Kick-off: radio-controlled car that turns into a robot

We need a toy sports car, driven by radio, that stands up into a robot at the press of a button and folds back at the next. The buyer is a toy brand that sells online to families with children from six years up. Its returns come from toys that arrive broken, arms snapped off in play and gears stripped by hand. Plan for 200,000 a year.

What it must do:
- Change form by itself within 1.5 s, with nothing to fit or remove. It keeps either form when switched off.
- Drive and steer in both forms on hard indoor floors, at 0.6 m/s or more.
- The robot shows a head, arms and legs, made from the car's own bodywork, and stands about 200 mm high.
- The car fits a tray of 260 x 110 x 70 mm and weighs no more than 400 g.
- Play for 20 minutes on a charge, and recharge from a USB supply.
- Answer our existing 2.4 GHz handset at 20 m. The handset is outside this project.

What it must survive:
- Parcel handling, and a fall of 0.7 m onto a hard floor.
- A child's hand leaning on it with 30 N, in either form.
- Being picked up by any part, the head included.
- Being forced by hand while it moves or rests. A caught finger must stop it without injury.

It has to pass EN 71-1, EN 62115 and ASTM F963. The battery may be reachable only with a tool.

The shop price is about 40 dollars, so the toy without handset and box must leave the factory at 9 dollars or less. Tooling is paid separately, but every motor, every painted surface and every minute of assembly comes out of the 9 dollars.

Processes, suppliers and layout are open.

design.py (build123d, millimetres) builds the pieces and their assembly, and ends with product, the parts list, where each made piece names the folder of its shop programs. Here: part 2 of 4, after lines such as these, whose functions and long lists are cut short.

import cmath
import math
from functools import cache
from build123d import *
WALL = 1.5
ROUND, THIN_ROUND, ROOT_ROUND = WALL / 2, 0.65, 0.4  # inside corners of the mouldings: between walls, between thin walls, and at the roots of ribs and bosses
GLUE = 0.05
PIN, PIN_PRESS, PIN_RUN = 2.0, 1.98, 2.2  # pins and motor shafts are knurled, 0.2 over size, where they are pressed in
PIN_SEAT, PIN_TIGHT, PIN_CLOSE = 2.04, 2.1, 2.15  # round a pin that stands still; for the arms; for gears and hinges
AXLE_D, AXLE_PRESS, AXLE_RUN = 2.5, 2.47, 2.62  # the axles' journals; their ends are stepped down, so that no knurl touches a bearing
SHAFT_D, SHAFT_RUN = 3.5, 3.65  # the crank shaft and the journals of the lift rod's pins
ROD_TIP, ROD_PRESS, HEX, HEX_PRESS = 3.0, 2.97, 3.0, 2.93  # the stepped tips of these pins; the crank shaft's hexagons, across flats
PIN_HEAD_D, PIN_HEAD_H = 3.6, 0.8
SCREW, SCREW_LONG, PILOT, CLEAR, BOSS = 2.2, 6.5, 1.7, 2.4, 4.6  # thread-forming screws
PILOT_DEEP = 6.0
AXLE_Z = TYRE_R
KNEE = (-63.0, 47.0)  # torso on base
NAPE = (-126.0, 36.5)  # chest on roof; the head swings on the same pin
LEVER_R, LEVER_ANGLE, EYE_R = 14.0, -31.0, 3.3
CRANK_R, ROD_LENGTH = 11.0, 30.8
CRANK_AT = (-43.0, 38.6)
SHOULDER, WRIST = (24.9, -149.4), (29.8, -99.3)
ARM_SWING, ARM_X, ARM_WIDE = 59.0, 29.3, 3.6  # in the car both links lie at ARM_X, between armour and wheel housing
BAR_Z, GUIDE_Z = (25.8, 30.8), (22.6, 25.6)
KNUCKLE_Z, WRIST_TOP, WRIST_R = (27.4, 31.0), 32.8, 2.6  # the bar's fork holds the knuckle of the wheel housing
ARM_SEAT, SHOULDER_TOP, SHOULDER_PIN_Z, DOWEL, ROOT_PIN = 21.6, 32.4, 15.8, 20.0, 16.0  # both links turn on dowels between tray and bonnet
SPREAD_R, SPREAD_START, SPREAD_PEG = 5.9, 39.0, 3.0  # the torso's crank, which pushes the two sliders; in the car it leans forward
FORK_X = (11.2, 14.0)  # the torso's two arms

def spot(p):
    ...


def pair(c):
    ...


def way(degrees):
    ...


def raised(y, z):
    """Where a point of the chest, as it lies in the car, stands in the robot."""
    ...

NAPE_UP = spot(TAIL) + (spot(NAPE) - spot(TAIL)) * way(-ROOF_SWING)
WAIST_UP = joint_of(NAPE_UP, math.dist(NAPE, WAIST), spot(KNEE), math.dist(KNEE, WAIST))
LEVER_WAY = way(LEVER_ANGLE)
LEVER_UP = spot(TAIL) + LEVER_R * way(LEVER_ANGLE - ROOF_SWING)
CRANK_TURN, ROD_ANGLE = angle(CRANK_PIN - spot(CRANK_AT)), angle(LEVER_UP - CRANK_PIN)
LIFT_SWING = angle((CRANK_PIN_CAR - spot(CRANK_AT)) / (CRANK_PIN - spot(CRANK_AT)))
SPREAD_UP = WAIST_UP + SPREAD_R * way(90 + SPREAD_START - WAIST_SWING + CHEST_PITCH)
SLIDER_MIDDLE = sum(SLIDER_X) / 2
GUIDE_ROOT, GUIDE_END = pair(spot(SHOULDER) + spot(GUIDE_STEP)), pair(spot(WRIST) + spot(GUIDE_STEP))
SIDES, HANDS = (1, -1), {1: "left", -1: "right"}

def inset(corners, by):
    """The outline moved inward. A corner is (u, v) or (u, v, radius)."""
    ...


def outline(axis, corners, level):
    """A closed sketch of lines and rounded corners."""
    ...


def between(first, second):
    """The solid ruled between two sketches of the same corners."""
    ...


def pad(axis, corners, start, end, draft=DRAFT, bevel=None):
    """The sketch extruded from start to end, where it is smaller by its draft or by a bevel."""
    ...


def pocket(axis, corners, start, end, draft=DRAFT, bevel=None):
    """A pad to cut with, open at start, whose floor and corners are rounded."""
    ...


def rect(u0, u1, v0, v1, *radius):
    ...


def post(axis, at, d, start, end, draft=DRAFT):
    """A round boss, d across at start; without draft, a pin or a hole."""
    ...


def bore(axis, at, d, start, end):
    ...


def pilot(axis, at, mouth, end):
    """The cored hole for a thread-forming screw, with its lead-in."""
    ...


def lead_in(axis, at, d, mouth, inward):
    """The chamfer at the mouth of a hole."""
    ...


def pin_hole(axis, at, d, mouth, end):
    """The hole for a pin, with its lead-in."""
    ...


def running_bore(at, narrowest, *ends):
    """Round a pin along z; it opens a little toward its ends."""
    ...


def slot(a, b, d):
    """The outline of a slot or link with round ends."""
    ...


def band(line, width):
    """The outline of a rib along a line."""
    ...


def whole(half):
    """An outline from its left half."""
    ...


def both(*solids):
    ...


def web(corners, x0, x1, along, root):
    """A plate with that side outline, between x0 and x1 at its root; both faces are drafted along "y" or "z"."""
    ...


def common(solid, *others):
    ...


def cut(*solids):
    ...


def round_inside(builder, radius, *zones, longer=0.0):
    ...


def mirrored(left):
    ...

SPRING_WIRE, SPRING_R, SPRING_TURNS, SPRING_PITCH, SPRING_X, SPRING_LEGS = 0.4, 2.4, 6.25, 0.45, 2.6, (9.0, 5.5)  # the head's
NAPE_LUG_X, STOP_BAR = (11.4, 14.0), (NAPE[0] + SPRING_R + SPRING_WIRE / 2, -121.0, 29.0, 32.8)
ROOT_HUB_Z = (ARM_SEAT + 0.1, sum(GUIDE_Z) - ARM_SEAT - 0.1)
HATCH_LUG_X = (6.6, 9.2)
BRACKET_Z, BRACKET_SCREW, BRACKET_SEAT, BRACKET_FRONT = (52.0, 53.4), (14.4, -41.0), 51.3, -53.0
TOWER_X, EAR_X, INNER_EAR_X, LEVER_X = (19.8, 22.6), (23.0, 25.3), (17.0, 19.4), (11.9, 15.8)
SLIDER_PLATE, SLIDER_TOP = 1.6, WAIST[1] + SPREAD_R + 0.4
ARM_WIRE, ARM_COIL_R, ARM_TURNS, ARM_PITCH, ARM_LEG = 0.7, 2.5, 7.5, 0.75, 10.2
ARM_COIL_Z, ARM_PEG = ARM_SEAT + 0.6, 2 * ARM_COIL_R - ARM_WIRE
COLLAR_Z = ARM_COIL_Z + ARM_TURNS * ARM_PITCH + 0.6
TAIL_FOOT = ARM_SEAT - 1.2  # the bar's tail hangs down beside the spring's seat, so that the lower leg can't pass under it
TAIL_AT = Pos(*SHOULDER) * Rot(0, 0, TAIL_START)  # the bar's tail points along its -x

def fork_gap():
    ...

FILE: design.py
@cache
def make_arm_bar_left():
    (z0, z1), (wrist_x, wrist_y) = BAR_Z, WRIST
    elbow, step, throat = (ARM_X, -138), wrist_y - 15, wrist_y - WRIST_R - 0.6
    cheek = [(ARM_X - ARM_WIDE / 2, throat - 3), (ARM_X + ARM_WIDE / 2, throat - 3), (wrist_x + WRIST_R, wrist_y - 1, 3), (wrist_x + WRIST_R, wrist_y + WRIST_R, WRIST_R - 0.1), (wrist_x - WRIST_R, wrist_y + WRIST_R, WRIST_R - 0.1), (wrist_x - WRIST_R, wrist_y - 1, 3)]
    with BuildPart() as bar:
        add(pad("z", band([SHOULDER, elbow, (ARM_X, throat - 1)], ARM_WIDE), z0, z1, 0.6))
        add(pad("z", band([(ARM_X, step), (ARM_X, throat - 1)], ARM_WIDE - 0.3), z1 - 0.1, z1 + 0.9, bevel=0.4))
        add(pad("z", cheek, z0, WRIST_TOP, 0.55))
        add(pad("z", band([SHOULDER, elbow], ARM_WIDE - 0.3), z1 - 0.1, lambda x, y: SHOULDER_TOP - 0.1 - 0.12 * (y - SHOULDER[1]), bevel=0.1))
        cut(fork_gap(), *pin_hole("z", WRIST, PIN_PRESS, WRIST_TOP, z0))
        # the hub, which the spring lies round, and the tail that hangs between the spring's legs
        cut(bore("z", SHOULDER, 2 * ARM_COIL_R + 1.5, z0, COLLAR_Z))
        add([post("z", SHOULDER, 6.6, COLLAR_Z, SHOULDER_TOP, 0.6), post("z", SHOULDER, ARM_PEG - 0.3, COLLAR_Z, ARM_SEAT + 0.1, 0.55)])
        add([TAIL_AT * pad("z", rect(-4.4, -2, -ARM_PEG / 2, ARM_PEG / 2), COLLAR_Z, COLLAR_Z + 2), TAIL_AT * pad("z", rect(-4.4, -3.1, -ARM_PEG / 2, ARM_PEG / 2), COLLAR_Z, TAIL_FOOT, 0.55)])
        cut(*running_bore(SHOULDER, z0, ARM_SEAT, SHOULDER_TOP), lead_in("z", SHOULDER, PIN_TIGHT - 0.2, ARM_SEAT + 0.1, 1))
    return bar.part


def make_arm_bar_right():
    return mirrored(make_arm_bar_left())


def make_guide_link():
    """Bent round the wheel housing. Alike on both faces, so that the same link serves on the right, turned over.."""
    (root_x, root_y), (end_x, end_y), middle = GUIDE_ROOT, GUIDE_END, sum(GUIDE_Z) / 2
    inner, outer = ARM_X - ARM_WIDE / 2, ARM_X + ARM_WIDE / 2
    plan = [(root_x - 1.8, root_y - 1.2), (root_x + 1.8, root_y + 1.2), (outer, root_y + 8.6, 6), (outer, end_y - 2.2, 2), (end_x, end_y - 2.2), (end_x, end_y + 2.2), (inner, end_y + 2.2, 4), (inner, root_y + 7.4, 8)]
    with BuildPart() as link:
        add([pad("z", plan, *GUIDE_Z, 0), bore("z", GUIDE_END, 4.6, *GUIDE_Z), *(post("z", GUIDE_ROOT, 4.8, middle, end, 0.6) for end in ROOT_HUB_Z)])
        cut(*(hole for at, ends in ((GUIDE_ROOT, ROOT_HUB_Z), (GUIDE_END, GUIDE_Z)) for end in ends for hole in pin_hole("z", at, PIN_TIGHT, end, middle)))
    return link.part


def torsion_spring(wire, radius, pitch, turns, legs, lefthand):
    """Coiled about z, with level legs; the first ends at (radius, 0, 0)."""
    halves = round(2 * turns)
    with BuildPart() as spring:
        with BuildLine():
            coil = Helix(pitch, pitch * turns, radius, lefthand=lefthand)
            start, end = (Vector((coil % at).X, (coil % at).Y).normalized() for at in (0, 1))
            first = Line(coil @ 0 - start * legs[0], coil @ 0)
            second = Line(coil @ 1, coil @ 1 + end * legs[1])
        with BuildSketch(Plane(first @ 0, z_dir=first % 0)):
            Circle(wire / 2)
        sweep(path=Wire([first, *(coil.trim(k / halves, (k + 1) / halves) for k in range(halves)), second]))
    return spring.part


def make_arm_spring_left():
    """A centring spring. Its legs pinch the bar's tail and the slider's peg with 20 N mm, so the arm follows the slider without play, and gives way to a push from either side.."""
    return torsion_spring(ARM_WIRE, ARM_COIL_R, ARM_PITCH, ARM_TURNS, (ARM_LEG, ARM_LEG), True)


def make_arm_spring_right():
    return torsion_spring(ARM_WIRE, ARM_COIL_R, ARM_PITCH, ARM_TURNS, (ARM_LEG, ARM_LEG), False)


# ---------------------------------------------------------------- head, as it stands in the robot
HEAD_Y, HEAD_FOOT, HEAD_SCREW = -50.8, 163.2, (0, 175.0)
HELMET = [(HEAD_FOOT, 6.0, 6.6), (167.5, 7.3, 7.9), (173, 8.0, 8.6), (178, 7.5, 8.2), (182, 5.4, 6.2), (184.2, 2.0, 2.6)]  # z, half width, half depth
NECK_LIP, NECK = 3.0, (2.0, 2.0, 1.5)  # half width, half depth, and the head's floor
KEEL_Z = HEAD_FOOT - 3.4  # the carrier's arm runs on under the shoulder plate, as far as the neck


@cache
def helmet(depth):
    levels = [(z + depth * {0: 1, len(HELMET) - 1: -1, len(HELMET) - 2: -0.75}.get(k, 0), a - depth * (0.6 if k == len(HELMET) - 1 else 1), b - depth * (0.6 if k == len(HELMET) - 1 else 1)) for k, (z, a, b) in enumerate(HELMET)]
    return Solid.make_loft([Wire([Edge.make_ellipse(b, a, Plane((0, HEAD_Y, z), x_dir=(0, 1, 0), z_dir=(0, 0, 1)))]) for z, a, b in levels])


def head_half(details):
    """The front half of the helmet with its raised details (outline, height), its ear plates, and the slot for the neck."""
    with BuildPart() as half:
        add(common(helmet(0), pad("y", rect(-12, 12, HEAD_FOOT + 0.02, 188), HEAD_Y, HEAD_Y - 12)))
        add([common(pad("y", corners, HEAD_Y - 1, HEAD_Y - 11), helmet(-high)) for corners, high in details])
        add(both(pad("y", [(6, 173.6), (8.9, 173.6), (8.9, 177), (7.6, 179.6), (5, 179.6)], HEAD_Y, HEAD_Y - 3.2, bevel=0.5), pad("y", [(5, 165), (7.8, 165), (8.7, 167), (8.7, 171.6), (6, 171.6)], HEAD_Y, HEAD_Y - 3, bevel=0.5)))
        cut(common(helmet(NECK[2]), pad("y", rect(-12, 12, HEAD_FOOT + NECK[2] + 0.01, 188), HEAD_Y, HEAD_Y - 12, 0.6)), pad("y", rect(-NECK[0] - 0.1, NECK[0] + 0.1, 160, 166), HEAD_Y, HEAD_Y - NECK[1] - 0.05, 0))
    return half.part


def make_face():
    horn = [(0.3, 172.6), (3.2, 175.6), (6, 179.4), (4.6, 181.6), (2.2, 177.4), (0.3, 175.2)]
    flip = lambda corners: [(-x, z) for x, z in corners]
    cheek = [(3.6, 166.4), (5.8, 166.8), (6, 169), (4.6, 168.8)]
    details = [(whole([(0, 172.4), *horn[1:-1], (0, 175.2)]), 0.6), (whole([(1.3, 178.6), (1.5, 183.6)]), 0.45), (whole([(0, 163.7), (4.8, 164.2), (5, 165.6), (0, 166.2)]), 0.7), (cheek, 0.6), (flip(cheek), 0.6), (whole([(0, 166.9), (2.2, 167.2), (1.6, 169.6), (0, 171)]), 0.5)]
    with BuildPart() as face:
        add(head_half(details))
        cut(*(eye.cut(helmet(0.4)) for eye in both(pad("y", [(1.6, 171), (5, 171.2), (5.4, 172.8), (2.4, 172.4)], HEAD_Y - 11, HEAD_Y - 4))))
        add(common(post("y", HEAD_SCREW, BOSS, HEAD_Y - 10, HEAD_Y), helmet(0.7)))
        cut(pilot("y", HEAD_SCREW, HEAD_Y, HEAD_Y - PILOT_DEEP))
    return face.part


def make_head_back():
    with BuildPart() as back:
        add(head_half([(whole([(1.3, 179.2), (1.5, 183.6)]), 0.45)]).mirror(Plane.XZ.offset(-HEAD_Y)))
        add(common(post("y", HEAD_SCREW, 7.4, HEAD_Y + 10, HEAD_Y), helmet(0.7)))
        cut(post("y", HEAD_SCREW, 4.8, HEAD_Y + 10, HEAD_Y + WALL), bore("y", HEAD_SCREW, CLEAR, HEAD_Y, HEAD_Y + 3))
    return back.part


def make_head_carrier():
    """The shoulder plate and neck, on an arm that swings about the roof's pin."""
    y, z = NAPE
    shelf = z + SPRING_R + SPRING_WIRE / 2
    neck = [(HEAD_Y + s * dy, HEAD_FOOT + dz) for s, corners in ((1, 1), (-1, -1)) for dy, dz in [(NECK[1], -0.4), (NECK[1], NECK[2] + 0.06), (NECK_LIP, NECK[2] + 0.06), (NECK_LIP, NECK[2] + 1.6)][::corners]]
    arm = [(HEAD_Y - NECK_LIP, HEAD_FOOT - 1.5), (HEAD_Y + 7.4, HEAD_FOOT - 0.2), (HEAD_Y + 8.3, HEAD_FOOT - 0.2), raised(y - 10, shelf + 1.3), (*raised(y + 1.6, z + 2.7), 2), raised(y + 4.3, STOP_BAR[3] + 1), raised(y + 4.3, STOP_BAR[3]), raised(y + 1.2, STOP_BAR[3]), raised(y - 2, z - 2.6), (HEAD_Y + 8.3, KEEL_Z), (HEAD_Y + NECK_LIP, KEEL_Z)]
    with BuildPart() as carrier:
        for s in SIDES:
            add([pad("x", neck, 0, s * NECK[0], 0), pad("x", arm, 0, s * NECK[0], 0)])
            add(pad("x", [(HEAD_Y - 7.8, HEAD_FOOT - 1.8), (HEAD_Y + 7.8, HEAD_FOOT - 1.8), (HEAD_Y + 7.8, HEAD_FOOT - 0.05), (HEAD_Y - 6.4, HEAD_FOOT - 0.05), (HEAD_Y - 7.8, HEAD_FOOT - 0.8)], 0, s * 8.6, 0.6))
        add([post("x", pair(NAPE_UP), 4.9, -1, -HATCH_LUG_X[0] + 0.2), post("x", pair(NAPE_UP), 2 * SPRING_R - SPRING_WIRE - 0.25, 1, HATCH_LUG_X[0] - 0.2, 0.55)])
        add(pad("x", [raised(y - 10, shelf), raised(y - 5, shelf), raised(y - 5, shelf + 1.4), raised(y - 10, shelf + 1.25)], 1, HATCH_LUG_X[0] - 1.6, 0.6))
        cut(*pin_hole("x", pair(NAPE_UP), PIN_CLOSE, HATCH_LUG_X[0] - 0.2, -8))
    return carrier.part


def make_head_spring():
    """On the carrier's spigot."""
    return torsion_spring(SPRING_WIRE, SPRING_R, SPRING_PITCH, SPRING_TURNS, SPRING_LEGS, True)


# ---------------------------------------------------------------- torso, armour and thigh plates, as they stand in the robot
TRUNK_FRONT, TRUNK_TOP, NOTCH_X = -68.0, 131.3, 9.6
LEG_NOTCH, LEG_NOTCH_FLOOR, LEG_NOTCH_DRAFT = [(14.6, 128), (21, 128), (24, 133), (14.6, 133)], TRUNK_FRONT + 2, 5.0
THIGH_X, KNEE_EAR, KNEE_EAR_X = (12.4, 26.4), 3.0, (23.2, 26.7)
HIP_AT, HIP_R, HIP_Z = (17.6, -61.8), 8.4, (75.6, 87.0)
ARMOUR_SCREWS = [(0, 108.0), (0, 93.0)]
THIGH_PEGS = [(19.8, 57.0), (19.8, 69.0)]


def thigh_front(x, z):
    return -64.7 - 0.08 * (z - KNEE[1])


def breast(x, z):
    return -77.0 + 0.28 * abs(x)


def torso_holes():
    """At the waist and at the knee, on the left."""
    return pin_hole("x", pair(WAIST_UP), PIN_CLOSE, FORK_X[1] - 0.1, FORK_X[0] - 0.2), pin_hole("x", KNEE, PIN_RUN, KNEE_EAR_X[1] - 0.1, 21.5)


def make_torso():
    trunk = whole([(20.5, 85), (25.6, 92), (25.6, 105), (24.6, 108), (25, 124), (23, 126.5), (25.4, TRUNK_TOP)])
    thigh = [(THIGH_X[0], KNEE[1] - 1.6), (THIGH_X[1], KNEE[1] - 1.6), (THIGH_X[1], 76), (THIGH_X[0] - 0.8, 76)]
    pelvis = whole([(26.2, 73.5), (26.2, 88), (24.6, 92)])
    y, z = KNEE
    with BuildPart() as torso:
        add([pad("y", trunk, -50, TRUNK_FRONT), pad("y", pelvis, -50, -64), *both(pad("y", thigh, -50, thigh_front))])
        # knobs on the flanks, and the ledge over each thigh
        add(both(*(pad("y", rect(24, 27, z - 2.4, z + 2.4, 1.4), -50, TRUNK_FRONT + 1, 0.6) for z in (107.8, 115, 122.2)), pad("y", rect(25.4, 27.2, 75.6, 77.8, 0.6), -50, -63.6, 0.6)))
        # ribbed hip joints
        with BuildSketch(Plane.XZ, mode=Mode.PRIVATE) as ribs:
            Polygon((0, HIP_Z[0] - 0.2), *((HIP_R - 0.45 * (k % 2), HIP_Z[0] + (HIP_Z[1] - HIP_Z[0]) * k / 18) for k in range(19)), (0, HIP_Z[1] + 0.2), align=None)
        hip = Pos(*HIP_AT) * revolve(ribs.sketch, Axis.Z, mode=Mode.PRIVATE)
        add(both(common(hip, pad("y", rect(0, 30, 70, 90), -63.5, -75, 0))))
        cut(pocket("y", inset(trunk, WALL), -49, TRUNK_FRONT + WALL), pocket("y", rect(-24.7, 24.7, 75, 85), -49, -64 + WALL),
            *both(pocket("y", rect(THIGH_X[0] + WALL, THIGH_X[1] - WALL, z - 0.1, 73.5), -49, lambda x, z: thigh_front(x, z) + WALL)))
        cut(*both(common(post("z", HIP_AT, 2 * HIP_R - 3.6, HIP_Z[0] + WALL, HIP_Z[1] - 2, 0), pad("y", rect(11.4, 23.2, 77.2, 84.6), -60, -72))))
        # the web between the thighs, with its window
        add(pad("y", rect(-THIGH_X[0] - 0.6, THIGH_X[0] + 0.6, z + 1.5, 74.4), -50, -62.5))
        cut(pocket("y", rect(-11.5, 11.5, 40, 73), -49, -61), pad("y", rect(-7.4, 7.4, 40, 66, 1.5), -60, -64, 0))
        knee = [(y - 1.6, z + 3.6), (y - KNEE_EAR, z - KNEE_EAR, KNEE_EAR - 0.4), (y + KNEE_EAR, z - KNEE_EAR, KNEE_EAR - 0.4)]
        add(both(web([*knee, (y + 3.3, z + 3.4)], KNEE_EAR_X[0], 25.8, "y", y), web([*knee, (y + 3.3, z + 0.4), (y + 9, z + 1), (y + 9, z + 3.8)], 25.2, KNEE_EAR_X[1], "y", y + 9)))
        # the back edge clears the roof, and the shoulders the chest, when folded
        cut(pad("x", [(y + 2, 40), (y + 3.4, z), (-52.6, 60), (-52.6, 90), (-58.5, 104), (-61, 122), (-62.5, 133), (-45, 133), (-45, 40)], -30, 30, 0))
        add(both(pad("z", [(NOTCH_X, TRUNK_FRONT + 0.5), (NOTCH_X, breast(NOTCH_X, 0) + 1.7), (24.6, breast(24.6, 0) + 1.7), (24.6, TRUNK_FRONT + 0.5)], lambda x, y: TRUNK_TOP - 1.7 - 0.012 * (y + 68), lambda x, y: TRUNK_TOP - 0.3 + 0.012 * (y + 68), bevel=0)))
        cut(pad("y", rect(-NOTCH_X - 0.2, NOTCH_X + 0.2, 116, 135), -55, -78))
        # the two arms that carry the chest, with the crank that spreads the doors
        w, s = pair(WAIST_UP), pair(SPREAD_UP)
        arm = [(TRUNK_FRONT + 0.4, 119), (-63, 119), (-61.4, 134), (w[0] + 3.4, w[1] - 3.4), (s[0] + 3.6, s[1] + 0.2, 2.4), (s[0] - 0.2, s[1] + 3.6, 2.4), (w[0] - 3.2, w[1] + 1.4, 3), (-67.6, 132)]
        add(both(web(arm, *FORK_X, "y", -52), bore("x", s, SPREAD_PEG, FORK_X[0] + 1, SLIDER_MIDDLE - SLIDER_PLATE / 2 - 0.1)))
        round_inside(torso, ROOT_ROUND, (0, THIGH_X[0] + 0.2, -62.6, -62.4, z, 74), (*FORK_X, TRUNK_FRONT + 1.4, TRUNK_FRONT + 1.6, 118, 129))
        # the arm spring's lower leg swings through the top wall when a door of the car is pulled open
        cut(*both(pocket("y", LEG_NOTCH, -60, LEG_NOTCH_FLOOR, LEG_NOTCH_DRAFT)))
        cut(*both(*sum(torso_holes(), [])))
        cut(*(bore("y", at, CLEAR, -70, -65) for at in ARMOUR_SCREWS), *both(*(bore("y", at, PIN + 0.1, -69, -62) for at in THIGH_PEGS)))
    return torso.part


def make_armour():
    proud = lambda by, x0=0.0, per_x=0.0, z0=0.0, per_z=0.0: lambda x, z: breast(x, z) - by - per_x * (x - x0) - per_z * (z - z0)
    shell = [(0, 83), (9, 88.4), (13.5, 88), (18.4, 84.2), (26.6, 92.4), (26.6, 105), (25.2, 108.5), (26.5, 118.5), (24.4, 126), (26.6, TRUNK_TOP), (0, TRUNK_TOP - 0.6)]
    ribs = [([(6, 120.6), (23.8, 126), (26.5, 131.1), (6, 130.6)], proud(0.9, 6, 0.2, 125, 0.04)),
            ([(6, 110.6), (20.6, 117.6), (26.3, 118.8), (24.2, 125.4), (6, 120)], proud(1.9, 6, 0, 110.6, -0.11)),
            ([(6, 103.6), (19.8, 109), (25, 109.4), (26, 117.8), (20.6, 116.9), (6, 110)], proud(1.7, 6, 0.03, 103.6, -0.11))]
    spine = [(0, 99), (7.6, 101), (8.2, 106), (6.6, 111), (8.4, 113), (6.8, 120), (8.6, 122.5), (7.6, 130.2), (0, 130.4)]
    hip = [(8.6, 99), (20, 105.4), (23.4, 104.2), (26, 97.6), (25.2, 94.6), (13.6, 88.4), (10.4, 88.8)]
    mesh = Plane(origin=(17.6, 0, 97), x_dir=(0.88, 0, 0.475), z_dir=(0, -1, 0))
    on_mesh = lambda corners: [(p.X, p.Z) for p in (mesh.from_local_coords(c) for c in corners)]
    with BuildPart() as armour:
        add(pad("y", shell, proud(-1.4), breast, bevel=0))
        add([pad("y", corners, proud(-0.2), top, bevel=0.55) for corners, top in ribs])
        cut(pad("y", [(12, 123.8), (22.8, 127.2), (24, 129.5), (12, 129.2)], proud(-1.5), proud(-1.1, 6, 0.2, 125, 0.04), bevel=0.5))
        add([pad("y", hip, proud(-0.2), proud(2.2), bevel=0.9), pad("y", rect(25.7, 27, 92.6, 105), proud(0), -63, bevel=0.1)])
        cut(pad("y", on_mesh(rect(-6.2, 5.6, -3.4, 3.4)), proud(2.3), proud(1.6), bevel=0.4))
        cut(*(pad("y", on_mesh([(u - 0.7, v), (u, v - 0.6), (u + 0.7, v), (u, v + 0.6)]), proud(1.7), proud(1.25), bevel=0.15) for v, first in ((-2.1, -4.6), (-0.9, -3.7), (0.9, -4.6), (2.1, -3.7)) for u in (first + 1.8 * k for k in range(5))))
        add([pad("y", on_mesh(rect(-6, 5.4, -0.25, 0.25)), proud(1.5), proud(1.95), bevel=0.1), pad("y", band([(7, 102), (20, 107.6)], 0.9), proud(-0.2), proud(0.7), bevel=0.25)])
        mirror(about=Plane.YZ)
        # breastbone, buckle and loin plate
        add(pad("y", whole(spine), -74.2, -78.2, bevel=0.9))
        add([post("y", (0, 108), 8.0, -78, -78.8, 30), post("y", (0, 90.4), 7.2, -79.6, -80.4, 15)])
        add(pad("y", whole([(4.6, 82), (11, 88.6), (8.8, 99.8), (5, 101)]), -73.4, -79.8, bevel=1.2))
        add(pad("y", band([(-6.6, 103.6), (-4, 102), (4, 102), (6.6, 103.6)], 1.1), -77.6, -78.7, bevel=0.3))
        cut(pad("y", rect(-0.35, 0.35, 126.4, 131), -78.3, -77.9, bevel=0.25), pad("y", rect(-7, 7, 97.4, 98.1), -79.9, -79.5, bevel=0.25))
        add(pad("y", whole([(4.6, 74.8), (6.8, 85.4)]), lambda x, z: -73.3 + 0.22 * (82 - z), lambda x, z: -76.4 + 0.3 * (84 - z), bevel=0.4))
        cut(pad("z", whole([(0, breast(0, 0) + 1.4), (12, breast(12, 0) + 1.4), (12, -70), (0, -70)]), 87, 135, 0), pad("y", whole([(3.8, 86.4), (8.4, 89.4), (6.8, 98.2), (4, 99)]), -72, -77.8, bevel=0.5))
        # screw bosses
        add([post("y", at, BOSS, deep, TRUNK_FRONT) for at, deep in zip(ARMOUR_SCREWS, (-76.4, -78))])
        cut(*(pilot("y", at, TRUNK_FRONT, -76.4) for at in ARMOUR_SCREWS))
    return armour.part

@cache
def make_thigh_plate_left():
    proud = lambda by, z0=0.0, per_z=0.0: lambda x, z: thigh_front(x, z) - by - per_z * (z - z0)
    lames = [([(16.4, 49.6), (23.2, 49.6), (26.2, 54.6), (13.6, 54.6), (14, 52)], proud(1.1, 49.6, 0.12)),
             ([(13.6, 54.4), (26.4, 54.4), (26.4, 63.4), (13.6, 63.4)], proud(2.0, 54.4, 0.1)),
             ([(13.5, 63.2), (26.5, 63.2), (26.5, 75), (16.4, 75.4), (13.8, 71.6)], proud(2.3, 63.2, 0.06))]
    with BuildPart() as plate:
        for corners, top in lames:
            (z0, z1), middle = (min(c[1] for c in corners), max(c[1] for c in corners)), sum(THIGH_X) / 2 + 0.5
            face = [(middle + (x - middle) * 0.52, z + (0.45 if z == z0 else -1.1 if z > z1 - 1 else 0)) for x, z in corners]
            add([pad("y", corners, proud(GLUE), proud(0.95), bevel=0), between(outline("y", corners, proud(0.95)), outline("y", face, top))])
        # scribed lines
        cut(*(pad("y", line, lambda x, z, top=top: top(x, z) - 0.1, lambda x, z, top=top: top(x, z) + 0.25, bevel=0.12) for (_, top), line in zip(lames, (rect(19.65, 20.15, 50.4, 53), rect(17.4, 22.4, 60.4, 60.9), rect(17.4, 22.4, 72, 72.5)))))
        # the flank that wraps the thigh
        x = THIGH_X[1]
        add(pad("y", rect(x - 0.2, x + 1.3, 54.6, 75), proud(0.95), proud(GLUE), bevel=0))
        add(pad("y", rect(x + GLUE, x + 1.3, 54.6, 75), proud(GLUE), -58.4, bevel=0.12))
        add([bore("y", at, PIN, thigh_front(*at) - 0.5, thigh_front(*at) + 2.2) for at in THIGH_PEGS])
    return plate.part


def make_thigh_plate_right():
    return mirrored(make_thigh_plate_left())


# ---------------------------------------------------------------- shin cover and its trims
DECK_Z, SHIN_BACK, SHIN_X = 14.0, -61.4, 26.3
SHIN_SCREWS = [(8.0, 33.0), (-8.0, 33.0)]
SHIN_LEAN = 0.49
ANKLE_AT = Plane(origin=(21.0, -76.5, 25.4), x_dir=(1, 0, 0), z_dir=(0, -0.68, 0.73))
KNEE_AT = Plane(origin=(19.0, -65.7, 39.4), x_dir=(1, 0, 0), z_dir=(0, -1, SHIN_LEAN))
TRIM_KEY, TRIM_DEEP = rect(-2.2, 2.2, -1.9, 1.9), 0.55


def shin_face(x, z):
    return KNEE_AT.origin.Y + SHIN_LEAN * (z - KNEE_AT.origin.Z)


def trim_key(lift):
    """The shallow key that places a trim; it flares enough to leave the shin's mould."""
    return pad("z", TRIM_KEY, lift + 0.05, lift - TRIM_DEEP, bevel=0.7)


def make_shin_cover():
    on = lambda z: (shin_face(0, z), z)
    ankle = lambda v: tuple(ANKLE_AT.from_local_coords((0, v, 0)))[1:]
    side = [(SHIN_BACK, DECK_Z + 0.02), (-80, DECK_Z + 0.25), ankle(-5.3), ankle(5.3), on(29.8), on(42.9), (SHIN_BACK, 43.2)]
    proud = lambda by: lambda x, z: shin_face(x, z) - by
    rib = lambda k: pair(complex(-73.6, 20.4) + 7.6 * way(160 - 11 * k))
    with BuildPart() as shin:
        add(web(side, -SHIN_X, SHIN_X, "y", SHIN_BACK))
        add(web([(SHIN_BACK, 38), on(38), on(45.2), (SHIN_BACK, 45.3)], -11.8, 11.8, "y", SHIN_BACK))
        # drum with its ribs, its two rings and the catch
        add(web([(-72, 15), (-80.4, 15.2), (-81.2, 20.4), *(p for k in range(6) for p in (rib(k), (rib(k)[0] + 0.1, rib(k + 1)[1] - 0.12))), rib(6), (-70, 28.4)], -8, 8, "y", -70))
        add(both(web([(-72, 14.8), (-81.4, 15), (-81.8, 21.4), (-82.4, 21.6), (-82, 25), (-81, 25.2), (-79.2, 28), (-75.4, 30), (-69, 30.8)], 7.7, 14.9, "y", -69)))
        add(pad("y", rect(-2.8, 2.8, 15.8, 18.4), -80.2, -82, bevel=0.5))
        # grid, side vents and their links
        add(pad("y", whole([(13.6, 30.9, 1.2), (13.6, 38.6, 1.2)]), proud(-0.2), proud(1.1), bevel=0.3))
        add(both(pad("y", slot((22.6, 32.2), (24.4, 36), 3.4), proud(-0.2), proud(1.0), bevel=0.25), pad("y", rect(13.2, 19.6, 31.2, 33.6), proud(-0.2), proud(0.6), bevel=0.2)))
        add(both(pad("y", band([(13.9, 42.2), (13.6, 37.8), (17.1, 35.2), (20.9, 35.2), (24.4, 37.8), (24.1, 42.2)], 0.8), proud(-0.2), proud(0.6), bevel=0.15)))  # round the knee trims
        cut(*both(pad("y", band([(22.8, 30.2), (25.6, 32.6)], 0.6), proud(0.1), proud(-0.3), bevel=0.1)))
        for z in (31.8, 35.1):
            cut(pad("y", rect(-7.6, 7.6, z, z + 2.5, 0.7), proud(1.2), proud(0.1), bevel=0.15), *both(pad("y", rect(8.8, 12.4, z, z + 2.5, 0.7), proud(1.2), proud(0.1), bevel=0.15)))
        cut(*both(*(pad("y", rect(x - 0.65, x + 0.65, z - 0.6, z + 0.6), proud(1.1), proud(0.3), bevel=0.1) for x, z in ((22.6, 32.2), (23.5, 34.1), (24.4, 36)))))
        room = inset([(SHIN_BACK + 3, DECK_Z + 0.02), *side[1:-1], (SHIN_BACK + 3, 43.2)], WALL)
        rooms = web(room, -SHIN_X + WALL, SHIN_X - WALL, "y", SHIN_BACK), web([(-60, 16.4), (-79.4, 16.8), (-79.6, 23.4), (-75, 27), (-60, 29)], -13.4, 13.4, "y", -60)
        cut(*(core.fillet(ROUND, core.edges().filter_by(lambda edge: edge.center().Y < SHIN_BACK)) for core in rooms))
        cut(pad("x", [(SHIN_BACK + 1, DECK_Z - 1), (SHIN_BACK - 1 - ROOT_ROUND, DECK_Z - 1), (SHIN_BACK + 1, DECK_Z + 1 + ROOT_ROUND)], -30, 30, 0))  # clears the root of the bulkhead
        cut(*both(*(plane * trim_key(0) for plane in (ANKLE_AT, KNEE_AT))))
        # screw bosses
        add([pad("y", rect(x - 2.3, x + 2.3, z - 2.3, z + 2.3, 2.2), proud(-0.8), SHIN_BACK + 0.17) for x, z in SHIN_SCREWS])
        cut(*(pilot("y", at, SHIN_BACK + 0.17, SHIN_BACK - 5.8) for at in SHIN_SCREWS))
    return shin.part


def make_ankle_trim():
    with BuildPart() as trim:
        for x0, x1, high in ((-4.8, -2.2, 3.0), (-2.3, 2.3, 2.1), (-1.3, 1.3, 3.2), (2.2, 4.8, 3.0)):
            add(web([(-5.2, GLUE), (-5, 1), (-2.4, high, 5), (2.4, high, 5), (5, 1), (5.2, GLUE)], x0, x1, "z", 0))
        cut(*(pad("z", rect(-1.7, 1.7, v - 0.5, v + 0.5), 3.6, 2.3, bevel=0.2) for v in (-0.9, 1.3)))
        add(trim_key(GLUE))
    return trim.part


def make_knee_trim():
    with BuildPart() as trim:
        add(pad("z", whole([(1.6, -3.5), (4.4, -1.2), (4, 3.3)]), GLUE, 1.4, bevel=0.5))
        cut(*(pad("z", rect(x - 0.45, x + 0.45, 0.2, 3.6), 1.5, 1.05, bevel=0.2) for x in (-1.3, 1.3)))
        add(trim_key(GLUE))
    return trim.part


# ---------------------------------------------------------------- gear trains
FINE, COARSE, BACKLASH = 0.5, 0.7, 0.14
PINION_TEETH, DRIVE_IDLER_TEETH, AXLE_TEETH = 9, (34, 10), 40
WORM_D, WORM_LENGTH, WORM_WHEEL_TEETH, LIFT_IDLER_TEETH, CLUTCH_TEETH = 5.0, 8.0, (22, 10), (38, 9), 27
SHIFT = {9: 0.4, 10: 0.3}  # the small wheels are shifted out, their mates in by as much
DRIVE_IDLER_Y = -FINE * (DRIVE_IDLER_TEETH[1] + AXLE_TEETH) / 2
DRIVE_MOTOR_Y = DRIVE_IDLER_Y - FINE * (PINION_TEETH + DRIVE_IDLER_TEETH[0]) / 2
DRIVE_RATIO = DRIVE_IDLER_TEETH[0] / PINION_TEETH * AXLE_TEETH / DRIVE_IDLER_TEETH[1]
LIFT_RATIO = WORM_WHEEL_TEETH[0] * LIFT_IDLER_TEETH[0] / WORM_WHEEL_TEETH[1] * CLUTCH_TEETH / LIFT_IDLER_TEETH[1]
MOTOR_L, MOTOR_D, MOTOR_FLATS, MOTOR_NOSE, MOTOR_TAIL, MOTOR_SHAFT = 25.0, 20.0, 15.1, 6.15, 10.0, 9.5  # size 130
MOTOR_EDGES = (0.8, 0.5)  # of its drawn can and its end cap
TAG_X, TAG_BACK, TAG_HIGH = 3.6, 23.5, 2.0  # its solder tags, on one flat of the end cap
LIFT_MOTOR = (-13.1, 35.8)  # its front face and axis
LIFT_IDLER_AT = (CRANK_AT[0] + COARSE * (LIFT_IDLER_TEETH[1] + CLUTCH_TEETH) / 2, CRANK_AT[1])
WORM_WHEEL_Z = LIFT_MOTOR[1] + (WORM_D + FINE * WORM_WHEEL_TEETH[0]) / 2
WORM_WHEEL_AT = (LIFT_IDLER_AT[0] + math.sqrt((FINE * (WORM_WHEEL_TEETH[1] + LIFT_IDLER_TEETH[0]) / 2) ** 2 - (WORM_WHEEL_Z - CRANK_AT[1]) ** 2), WORM_WHEEL_Z)
GEAR_X, AXLE_HUB_X = (15.6, 26.3), (16.4, 25.5)  # between the walls of a wheel drive; between its bushes
PINION_X, IDLER_X, AXLE_GEAR_X = (17.0, 21.8), (18.0, 20.5), (21.6, 24.6)
BUSH_D, BUSH_L, BUSH_FLANGE = 4.6, 2.8, 0.8
AXLE_COLLAR_D, AXLE_COLLAR_X = 3.6, (AXLE_GEAR_X[1], 25.3)  # the axle gear is pressed up to it
WORM_WHEEL_X, LIFT_IDLER_X = (-1.25, 1.25), (-7.2, -4.7, 1.6)
LIFT_HUB, SHELL_X, SHELL_WALL = 7.7, 11.5, 1.3
SHAFT_END, COLLAR_X, CLUTCH_X = 15.2, (-9.9, -8.9), (-2.8, 1.2)
SHAFT_STEPS = (-12.8, 12.0)  # here the crank shaft's hexagons step down to knurled tips
JOURNAL, JOURNAL_RUN = 6.0, 6.15  # the acetal hubs of crank and cam are the crank shaft's bearings
DOGS, DOG_HIGH, DOG_RAMP, DOG = 6, 0.7, 1.0, [(3.6, -1.3), (7.2, -2.0), (7.2, 2.0), (3.6, 1.3)]  # the flanks lie 55 degrees off the axis
CLUTCH_SEAT = CLUTCH_X[0] + 1
CLUTCH_SPRING = {"wire": 0.7, "outer": 5.0, "active_coils": 5, "free_length": 10.1, "fitted_length": round(CLUTCH_SEAT - COLLAR_X[1], 2), "ends": "closed"}
CAM_R, CAM_LIFT, CAM_NOSE = 4.4, 1.0, 1.2
GATE_R, GATE_STEP = 2.3, 0.4  # a gear is gated on a ledge behind its thrust face
ROD_X = (16.0, 18.2)


def gear_outline(module, count, shift, z, less=0.0):
    """Involute teeth of 20 degrees, one of them along +x, smaller all round by less."""
    pitch, pressure = module * count / 2, math.radians(20)
    base, root, tip = pitch * math.cos(pressure), pitch + module * (shift - 1.25) - less, pitch + module * (shift + (0.85 if count < 12 else 1)) - less
    involute = lambda r: math.tan(a := math.acos(min(base / r, 1))) - a
    half = lambda r: (module * (math.pi / 2 + 2 * shift * math.tan(pressure)) - BACKLASH / 2) / (2 * pitch) + involute(pitch) - involute(r) - less / base
    start = max(base, root)
    edges = []
    for k in range(count):
        at = lambda r, side, k=k: Vector(*pair(cmath.rect(r, 2 * math.pi * k / count + side * half(r))), z)
        radii = (start, start + 0.45 * (tip - start), tip)
        edges += [Edge.make_line(at(root, -1), at(start, -1))] if start > root else []
        edges += [Edge.make_three_point_arc(*(at(r, -1) for r in radii)), Edge.make_line(at(tip, -1), at(tip, 1)), Edge.make_three_point_arc(*(at(r, 1) for r in radii[::-1]))]
        edges += [Edge.make_line(at(start, 1), at(root, 1))] if start > root else []
        edges.append(Edge.make_line(at(root, 1), at(root, -1, k + 1)))
    return Wire(edges)


def teeth(module, count, shift, z0, z1, draft=0.0):
    foot = gear_outline(module, count, shift, z0)
    if draft:
        return between(foot, gear_outline(module, count, shift, z1, (z1 - z0) * math.tan(math.radians(draft))))
    return Solid.extrude(Face(foot), (0, 0, z1 - z0))


def hub(d, root, end):
    return post("z", (0, 0), d, root, end, 0.6)


def gated_hub(root, end):
    ledge = end - math.copysign(GATE_STEP, end - root)
    return [hub(2 * GATE_R + 1.1, root, ledge), hub(2 * GATE_R - 1, ledge, end)]


def hexagon(across):
    return [pair(across / math.sqrt(3) * way(60 * k)) for k in range(6)]


def hex_hole(mouth, end):
    """For a hexagon of the crank shaft."""
    inward = math.copysign(1, end - mouth)
    return [pad("z", hexagon(HEX_PRESS), mouth, end, 0), pad("z", hexagon(HEX_PRESS + 0.4), mouth, mouth + 0.4 * inward, bevel=0.2)]


def end_hole(mouth, step, end):
    """For an end of the crank shaft: the hexagon enters first and clocks the piece, and the knurled tip holds it on."""
    return [*hex_hole(mouth, step), bore("z", (0, 0), AXLE_PRESS, step, end), post("z", (0, 0), AXLE_PRESS + 0.4, step, step + math.copysign(0.25, end - step), 45)]


def shaft_hole(d, z0, z1):
    return [bore("z", (0, 0), d, z0, z1), post("z", (0, 0), d + 0.5, z0 - 0.05, z0 + 0.25, 45), post("z", (0, 0), d + 0.5, z1 + 0.05, z1 - 0.25, 45)]


def make_motor_pinion():
    with BuildPart() as pinion:
        add(teeth(FINE, PINION_TEETH, SHIFT[PINION_TEETH], *PINION_X))
        cut(*shaft_hole(PIN_PRESS, *PINION_X))
    return pinion.part


def make_drive_idler():
    large, small = DRIVE_IDLER_TEETH
    with BuildPart() as gear:
        add([teeth(FINE, large, -SHIFT[PINION_TEETH], *IDLER_X), teeth(FINE, small, SHIFT[small], IDLER_X[1], GEAR_X[1]), *gated_hub(IDLER_X[0], GEAR_X[0])])
        cut(*shaft_hole(PIN_CLOSE, *GEAR_X))
    return gear.part


def make_axle_gear():
    with BuildPart() as gear:
        add([teeth(FINE, AXLE_TEETH, -SHIFT[DRIVE_IDLER_TEETH[1]], *AXLE_GEAR_X), hub(5.4, AXLE_GEAR_X[0], AXLE_HUB_X[0]), hub(5.7, AXLE_GEAR_X[1], AXLE_HUB_X[1])])
        cut(*pin_hole("z", (0, 0), AXLE_PRESS, AXLE_COLLAR_X[0], AXLE_HUB_X[0]), bore("z", (0, 0), AXLE_COLLAR_D + 0.3, AXLE_COLLAR_X[0], AXLE_HUB_X[1]))
    return gear.part


def make_axle_bush():
    """Lies in a wall of the wheel drive, from z = 0; its flange takes the axle gear's thrust."""
    with BuildPart() as bush:
        add([bore("z", (0, 0), BUSH_D, 0, BUSH_L), bore("z", (0, 0), 6.0, 0, -BUSH_FLANGE)])
        cut(*shaft_hole(AXLE_RUN, -BUSH_FLANGE, BUSH_L))
    return bush.part


def make_worm():
    """One start, right hand."""
    lead, outer, root = math.pi * FINE, WORM_D / 2 + FINE, WORM_D / 2 - 1.25 * FINE
    gap = lambda r: lead / 4 + 0.04 + (r - WORM_D / 2) * math.tan(math.radians(20))
    groove = Face(Wire.make_polygon([(r, 0, side * gap(r)) for r, side in ((root, -1), (outer + 0.2, -1), (outer + 0.2, 1), (root, 1))]))
    turn = Solid.sweep(groove, Wire([Edge.make_helix(lead, lead, WORM_D / 2)]), is_frenet=True)
    with BuildPart() as worm:
        Cylinder(outer, WORM_LENGTH, rotation=(0, 0, 90))
        for k in range(-4, 4):
            cut(Pos(0, 0, k * lead) * turn)
        cut(bore("z", (0, 0), PIN_PRESS, -WORM_LENGTH / 2, WORM_LENGTH / 2))
    return worm.part


def make_worm_wheel():
    (large, small), shoulder = WORM_WHEEL_TEETH, LIFT_IDLER_X[1] + 0.6
    with BuildPart() as gear:
        add([teeth(FINE, large, 0, *WORM_WHEEL_X), teeth(FINE, small, SHIFT[small], -LIFT_HUB, shoulder), hub(6.6, WORM_WHEEL_X[0], shoulder), *gated_hub(WORM_WHEEL_X[1], LIFT_HUB)])
        cut(*running_bore((0, 0), WORM_WHEEL_X[1], -LIFT_HUB, LIFT_HUB))
    return gear.part


def make_lift_idler():
    """Its small wheel is long enough for the clutch gear to slide back."""
    (large, small), shoulder = LIFT_IDLER_TEETH, CLUTCH_X[0] - DOG_HIGH - 0.5
    with BuildPart() as gear:
        add([teeth(FINE, large, -SHIFT[WORM_WHEEL_TEETH[1]], *LIFT_IDLER_X[:2]), hub(8.4, LIFT_IDLER_X[1], shoulder), teeth(COARSE, small, SHIFT[small], shoulder, LIFT_IDLER_X[2], 0.6), hub(4.4, LIFT_IDLER_X[0], -LIFT_HUB), hub(4.4, LIFT_IDLER_X[2], LIFT_HUB)])
        cut(*running_bore((0, 0), LIFT_IDLER_X[1], -LIFT_HUB, LIFT_HUB))
    return gear.part


def dogs(grow):
    return [Rot(0, 0, 360 * k / DOGS) * pad("z", inset(DOG, -grow), CLUTCH_X[1], CLUTCH_X[1] + DOG_HIGH + grow, bevel=DOG_RAMP) for k in range(DOGS)]


def make_clutch_gear():
    """Free on the crank shaft. The spring holds its dogs in the clutch disc with 18 N, and with 23 N as they ride out: at 0.18 N m with a friction of 0.2 on dogs, teeth and bore, at 0.13 with 0.12."""
    with BuildPart() as gear:
        add(teeth(COARSE, CLUTCH_TEETH, -SHIFT[LIFT_IDLER_TEETH[1]], *CLUTCH_X))
        cut(post("z", (0, 0), 13.4, CLUTCH_X[0], CLUTCH_X[0] + 2, 2))
        add([hub(6.2, CLUTCH_X[0] + 2, CLUTCH_SEAT), *dogs(0)])
        cut(*shaft_hole(SHAFT_RUN, CLUTCH_SEAT, CLUTCH_X[1]))
    return gear.part


def make_clutch_disc():
    """Pressed up to the shaft's shoulder, which sets the spring."""
    with BuildPart() as disc:
        add([hub(15.8, CLUTCH_X[1], CLUTCH_X[1] + 2.2), hub(JOURNAL + 1, CLUTCH_X[1] + 2.2, LIFT_HUB)])
        cut(*dogs(0.04), *hex_hole(CLUTCH_X[1], LIFT_HUB))
    return disc.part


def make_clutch_spring():
    with BuildPart() as spring:
        with BuildSketch():
            Circle(CLUTCH_SPRING["outer"] / 2)
            Circle(CLUTCH_SPRING["outer"] / 2 - CLUTCH_SPRING["wire"], mode=Mode.SUBTRACT)
        extrude(amount=CLUTCH_SPRING["fitted_length"])
    return spring.part


def make_crank():
    """Its hub is pressed up to the clutch disc, and holds it there against the spring."""
    with BuildPart() as crank:
        add([pad("z", slot((0, 0), (CRANK_R, 0), 2 * EYE_R), *LEVER_X[::-1], 0.6), hub(8.4, LEVER_X[1], SHELL_X + 0.2)])
        add(post("z", (0, 0), JOURNAL + 0.04, SHELL_X + 0.2, LIFT_HUB, 0.55))
        cut(*end_hole(LIFT_HUB, SHAFT_STEPS[1], LEVER_X[1]), *(Pos(CRANK_R, 0) * hole for hole in shaft_hole(ROD_PRESS, *LEVER_X)))
    return crank.part


def make_switch_cam():
    """Pressed up to the shaft's collar; the hexagon keeps its nose in line with the crank. It closes a switch 5 degrees before the car or the robot, and the braked motor runs out to the stop."""
    with BuildPart() as cam:
        with BuildSketch(Plane.XY.offset(-SHAFT_END)):
            Circle(CAM_R)
            with Locations((CAM_R + CAM_LIFT - CAM_NOSE, 0)):
                Circle(CAM_NOSE)
            make_hull()
        extrude(amount=3)
        add([hub(JOURNAL + 1.4, 3 - SHAFT_END, -SHELL_X - 0.2), bore("z", (0, 0), JOURNAL, -SHELL_X - 0.2, COLLAR_X[0])])
        cut(*end_hole(COLLAR_X[0], SHAFT_STEPS[0], -SHAFT_END))
    return cam.part


def make_lift_rod():
    with BuildPart() as rod:
        with BuildSketch(Plane.XY.offset(ROD_X[0])):
            with Locations((0, 0), (ROD_LENGTH, 0)):
                Circle(EYE_R)
            with Locations((ROD_LENGTH / 2, 0)):
                Rectangle(ROD_LENGTH, 5)
            with Locations((0, 0), (ROD_LENGTH, 0)):
                Circle(SHAFT_RUN / 2, mode=Mode.SUBTRACT)
        extrude(amount=ROD_X[1] - ROD_X[0])
    return rod.part


# ---------------------------------------------------------------- lift gearbox
COVER_Z = (26.5, 29.7)  # top of the drive cover over the motors and over the gears
SHELL_SIDE = [(-55, COVER_Z[0] + 0.1, 11), (13.4, COVER_Z[0] + 0.1, 1.8), (13.4, 44.8, 1.8), (-10.6, 44.8, 1), (-13, 51.6, 4), (-55, 51.2, 11)]
SHELL_SCREWS, EAR_ROOTS = [(2.0, 47.1), (-53.6, 28.2)], [(2.0, 44.0), (-50.6, 31.1)]
SHELL_FEET, FOOT = {1: (17.3, 7.5), -1: (-17.3, -16.0)}, 1.6
REST_Y, STOP = (-49.0, -44.0), (5.0, 3.6)  # the roof's bracket lies on the rest in the car, and its lever meets the stop in the robot
STOP_PLAN = [pair(LEVER_UP - complex(*corner) * LEVER_WAY) for corner in rect(EYE_R, EYE_R + STOP[0], -STOP[1] / 2, STOP[1] / 2)]
LIMIT = (8.6, 4.8, 3.0)  # detector switch: long, high, thick
LIMIT_R, LIMIT_HOLES = CAM_R + CAM_LIFT + 0.5, [(3.2, -2.0), (3.2, 2.0)]
LIMIT_LEAD, LIMIT_PRESSED = 12.0, 0.76  # each switch stands so many degrees past the nose's rest, and is then pressed in so far
LIMIT_TURNS = (CRANK_TURN - LIMIT_LEAD, CRANK_TURN + LIFT_SWING + LIMIT_LEAD)


def lift_shell(side):
    inside, (face, axis_z) = SHELL_X - SHELL_WALL, LIFT_MOTOR
    foot_x, foot_y = SHELL_FEET[side]
    with BuildPart() as shell:
        add(pad("x", SHELL_SIDE, 0, side * SHELL_X, 0.6))
        add([pad("x", slot(at, root, BOSS + 0.4), 0, side * (WALL if side > 0 else PILOT_DEEP + 1)) for at, root in zip(SHELL_SCREWS, EAR_ROOTS)])
        add(pad("x", rect(*REST_Y, 48.5, BRACKET_Z[0]), 0, side * 3, 0.6))
        cut(pad("x", inset([corner[:2] if corner[0] > face + MOTOR_L else corner for corner in SHELL_SIDE], SHELL_WALL), 0, side * inside, 0.6))
        # the wall that holds the motor's nose, the bosses of the gear pins, and on the crank's side a long bearing and the stop
        add(pad("x", rect(face - 1.6, face - 0.1, COVER_Z[0] + 0.8, axis_z + 4), side * (inside + 0.1), 0, 0.6))
        add([post("x", at, 4.8, side * (inside + 0.1), side * (LIFT_HUB + 0.2)) for at in (LIFT_IDLER_AT, WORM_WHEEL_AT)])
        if side > 0:
            add([post("x", CRANK_AT, JOURNAL + 2.6, inside + 0.1, LIFT_HUB + 0.2), pad("x", STOP_PLAN, SHELL_X - 0.1, LEVER_X[1] - 0.8, 0.55)])
        round_inside(shell, THIN_ROUND, (inside - 0.1, inside + 0.1, -56, 13, 27, 52), (0, inside + 0.1, face - 2, 13, 27, 44))
        cut(bore("y", (0, axis_z), MOTOR_NOSE + 0.1, face - 2, face), bore("y", (0, axis_z), MOTOR_TAIL + 0.1, face + MOTOR_L, face + MOTOR_L + 3))
        # the window over the motor's tags and capacitor, which is open to the joint
        cut(pad("x", rect(face + TAG_BACK - 5, face + MOTOR_L + 0.1, axis_z + 5, axis_z + 10), 0, side * (TAG_X + 1.4)))
        cut(*(hole for at in (LIFT_IDLER_AT, WORM_WHEEL_AT) for hole in pin_hole("x", at, PIN_SEAT, side * (LIFT_HUB + 0.2), side * (DOWEL / 2 + 0.2))))
        cut(bore("x", CRANK_AT, JOURNAL_RUN, side * SHELL_X, 0), post("x", CRANK_AT, JOURNAL_RUN + 0.6, side * SHELL_X, side * (SHELL_X - 0.35), 45))
        # screw holes, and the slotted foot with its two gussets
        cut(*(bore("x", at, CLEAR, 0, 2) if side > 0 else pilot("x", at, 0, -PILOT_DEEP) for at in SHELL_SCREWS))
        root, toe, top = side * (SHELL_X - 0.2), foot_x + side * 2.1, COVER_Z[1] + FOOT
        add(pad("x", rect(foot_y - 4.4, foot_y + 4.4, COVER_Z[1] - 0.04, top), root, toe, 0.55))
        for y in (foot_y - 3.5, foot_y + 3.5):
            add(between(outline("x", rect(y - 0.65, y + 0.65, top - 0.5, top + 4.4), root), outline("x", rect(y - 0.55, y + 0.55, top - 0.4, top + 0.4), toe - side * 0.3)))
        cut(pad("z", slot((foot_x, foot_y), (foot_x + side * 6, foot_y), CLEAR), 28, 33, 0))
        if side < 0:
            add([bore("x", pair(spot(CRANK_AT) + (LIMIT_R + spot(at)) * way(turn)), 1.55, -SHELL_X + 0.1, -SHELL_X - 2.8) for turn in LIMIT_TURNS for at in LIMIT_HOLES])
    return shell.part


def make_lift_shell_left():
    return lift_shell(1)


def make_lift_shell_right():
    return lift_shell(-1)


# ---------------------------------------------------------------- chassis, drive cover and battery door
FLOOR_Z = (4.6, 6.1)
INNER_WALL, OUTER_WALL, END_WALL = (12.7, 15.4), (26.5, 29.2), (33.7, 35.2)
IDLER_PIN = (13.9, 14.0)  # where it starts, and its length
COVER_SCREWS = [(7.0, 7.5), (-7.0, -7.5), (21.0, 28.2), (-21.0, -28.2)]
BOARD_AT, BOARD_SIZE, BOARD_HOLES = (0.0, 24.0, 32.0), (56.0, 18.0, 1.6), [(9.0, 0.0), (-9.0, 0.0)]
AERIAL_AT, AERIAL_HOLE = (-26.1, 6.3), 0.6
CELL_AT, CELL_D, CELL_L = (-29.4, -49.9, 13.5), 14.5, 52.0  # size 14500, with its protection board
CELL_ROOM = 53.4
BAY, BAY_TOP = (29.8, -57.5, -42.3), 21.0
TROUGH_Y, TROUGH_TOP = -35.4, 12.8  # behind the cell lie its plug and the socket, on leads long enough to be joined outside the toy
LEAD_WINDOW = (21.0, 28.0, -40.6, -35.5)  # it passes a plug
TONGUES, TONGUE_TOP = [(-57.0, -54.4), (-42.0, -37.0)], 7.6
DOOR_SCREW_AT, DOOR_SCREW, INSERT = (33.0, CELL_AT[1]), (2.0, 6.0), (3.0, 4.0)
RETAINER, RETAINER_ROOM = (4.0, 1.96, 0.4), 0.7
POST_X, POST_Y, POST_TOP, KNEE_PIN_X = (26.6, 32.6), (-67.6, -57.6), 50.4, 30.0
SWITCH, KNOB = (6.7, 12.7, 6.4), 3.8  # slide switch SS-12D10: wide, long, high
SWITCH_PITCH = 4.7  # of its three tags; one lead goes to the common tag in the middle, the other to the rear one
SWITCH_THROW, BULKHEAD = 2.2, 1.78
WIRE_SLOT, WIRE_WALL = (17.0, 12.6, 17.6), 1.4  # open to the side, so that the leads are laid in with their plugs on; the wall keeps them from the gears
SOCKET, PLUG_AT = (4.5, 5.9, 6.0), (-13.0, -38.7, FLOOR_Z[1] + 2.3)  # JST PH, two pins; its mouth looks to the left
FINS = (-21.0, -7.0, 7.0, 21.0)
WIRE_FORKS = [(27.0, -26.0), (27.0, -4.0), (-17.6, -5.0)]


def centred(x, y, wide, long):
    return rect(x - wide / 2, x + wide / 2, y - long / 2, y + long / 2)


def half_bores():
    """The seats of the motors, idler pins and axle bushes, half in the chassis and half in the cover. The right drive is the left one turned about z."""
    left = [bore("x", (DRIVE_MOTOR_Y, AXLE_Z), MOTOR_NOSE + 0.1, 12, 16), bore("x", (DRIVE_MOTOR_Y, AXLE_Z), MOTOR_TAIL + 0.1, -12, -16),
            bore("x", (DRIVE_IDLER_Y, AXLE_Z), PIN_SEAT, IDLER_PIN[0] - 0.2, sum(IDLER_PIN) + 0.2), bore("x", (0, AXLE_Z), BUSH_D + 0.04, 12, 30)]
    return [*left, *(Rot(0, 0, 180) * b for b in left)]


def gear_rooms(start, ends):
    """The three rooms of the drive, open at start: for the motors, and for each side's gears."""
    return [pad("z", rect(-INNER_WALL[0], INNER_WALL[0], -END_WALL[0], END_WALL[0]), start, ends[0], 0.55), *both(pad("z", rect(INNER_WALL[1], OUTER_WALL[0], -END_WALL[0], END_WALL[0]), start, ends[1], 0.55))]


def wire_wall(start, root):
    return pad("z", rect(start, OUTER_WALL[0] + 1, WIRE_SLOT[1] - WIRE_WALL - 0.1, WIRE_SLOT[1] - 0.2), AXLE_Z, root, -0.55)


def chassis_holes():
    """The left knee's, with the spot face for the pin's head, and the windows for the battery door's tongues."""
    knee = [*pin_hole("x", KNEE, PIN_PRESS, KNEE_PIN_X, POST_X[0] - 0.6), bore("x", KNEE, PIN_HEAD_D + 0.6, KNEE_PIN_X, 70)]
    return knee, [pad("x", rect(front - 0.2, rear + 0.2, FLOOR_Z[1], TONGUE_TOP + 0.3), 0.2 - BAY[0], -70, 0) for front, rear in TONGUES]
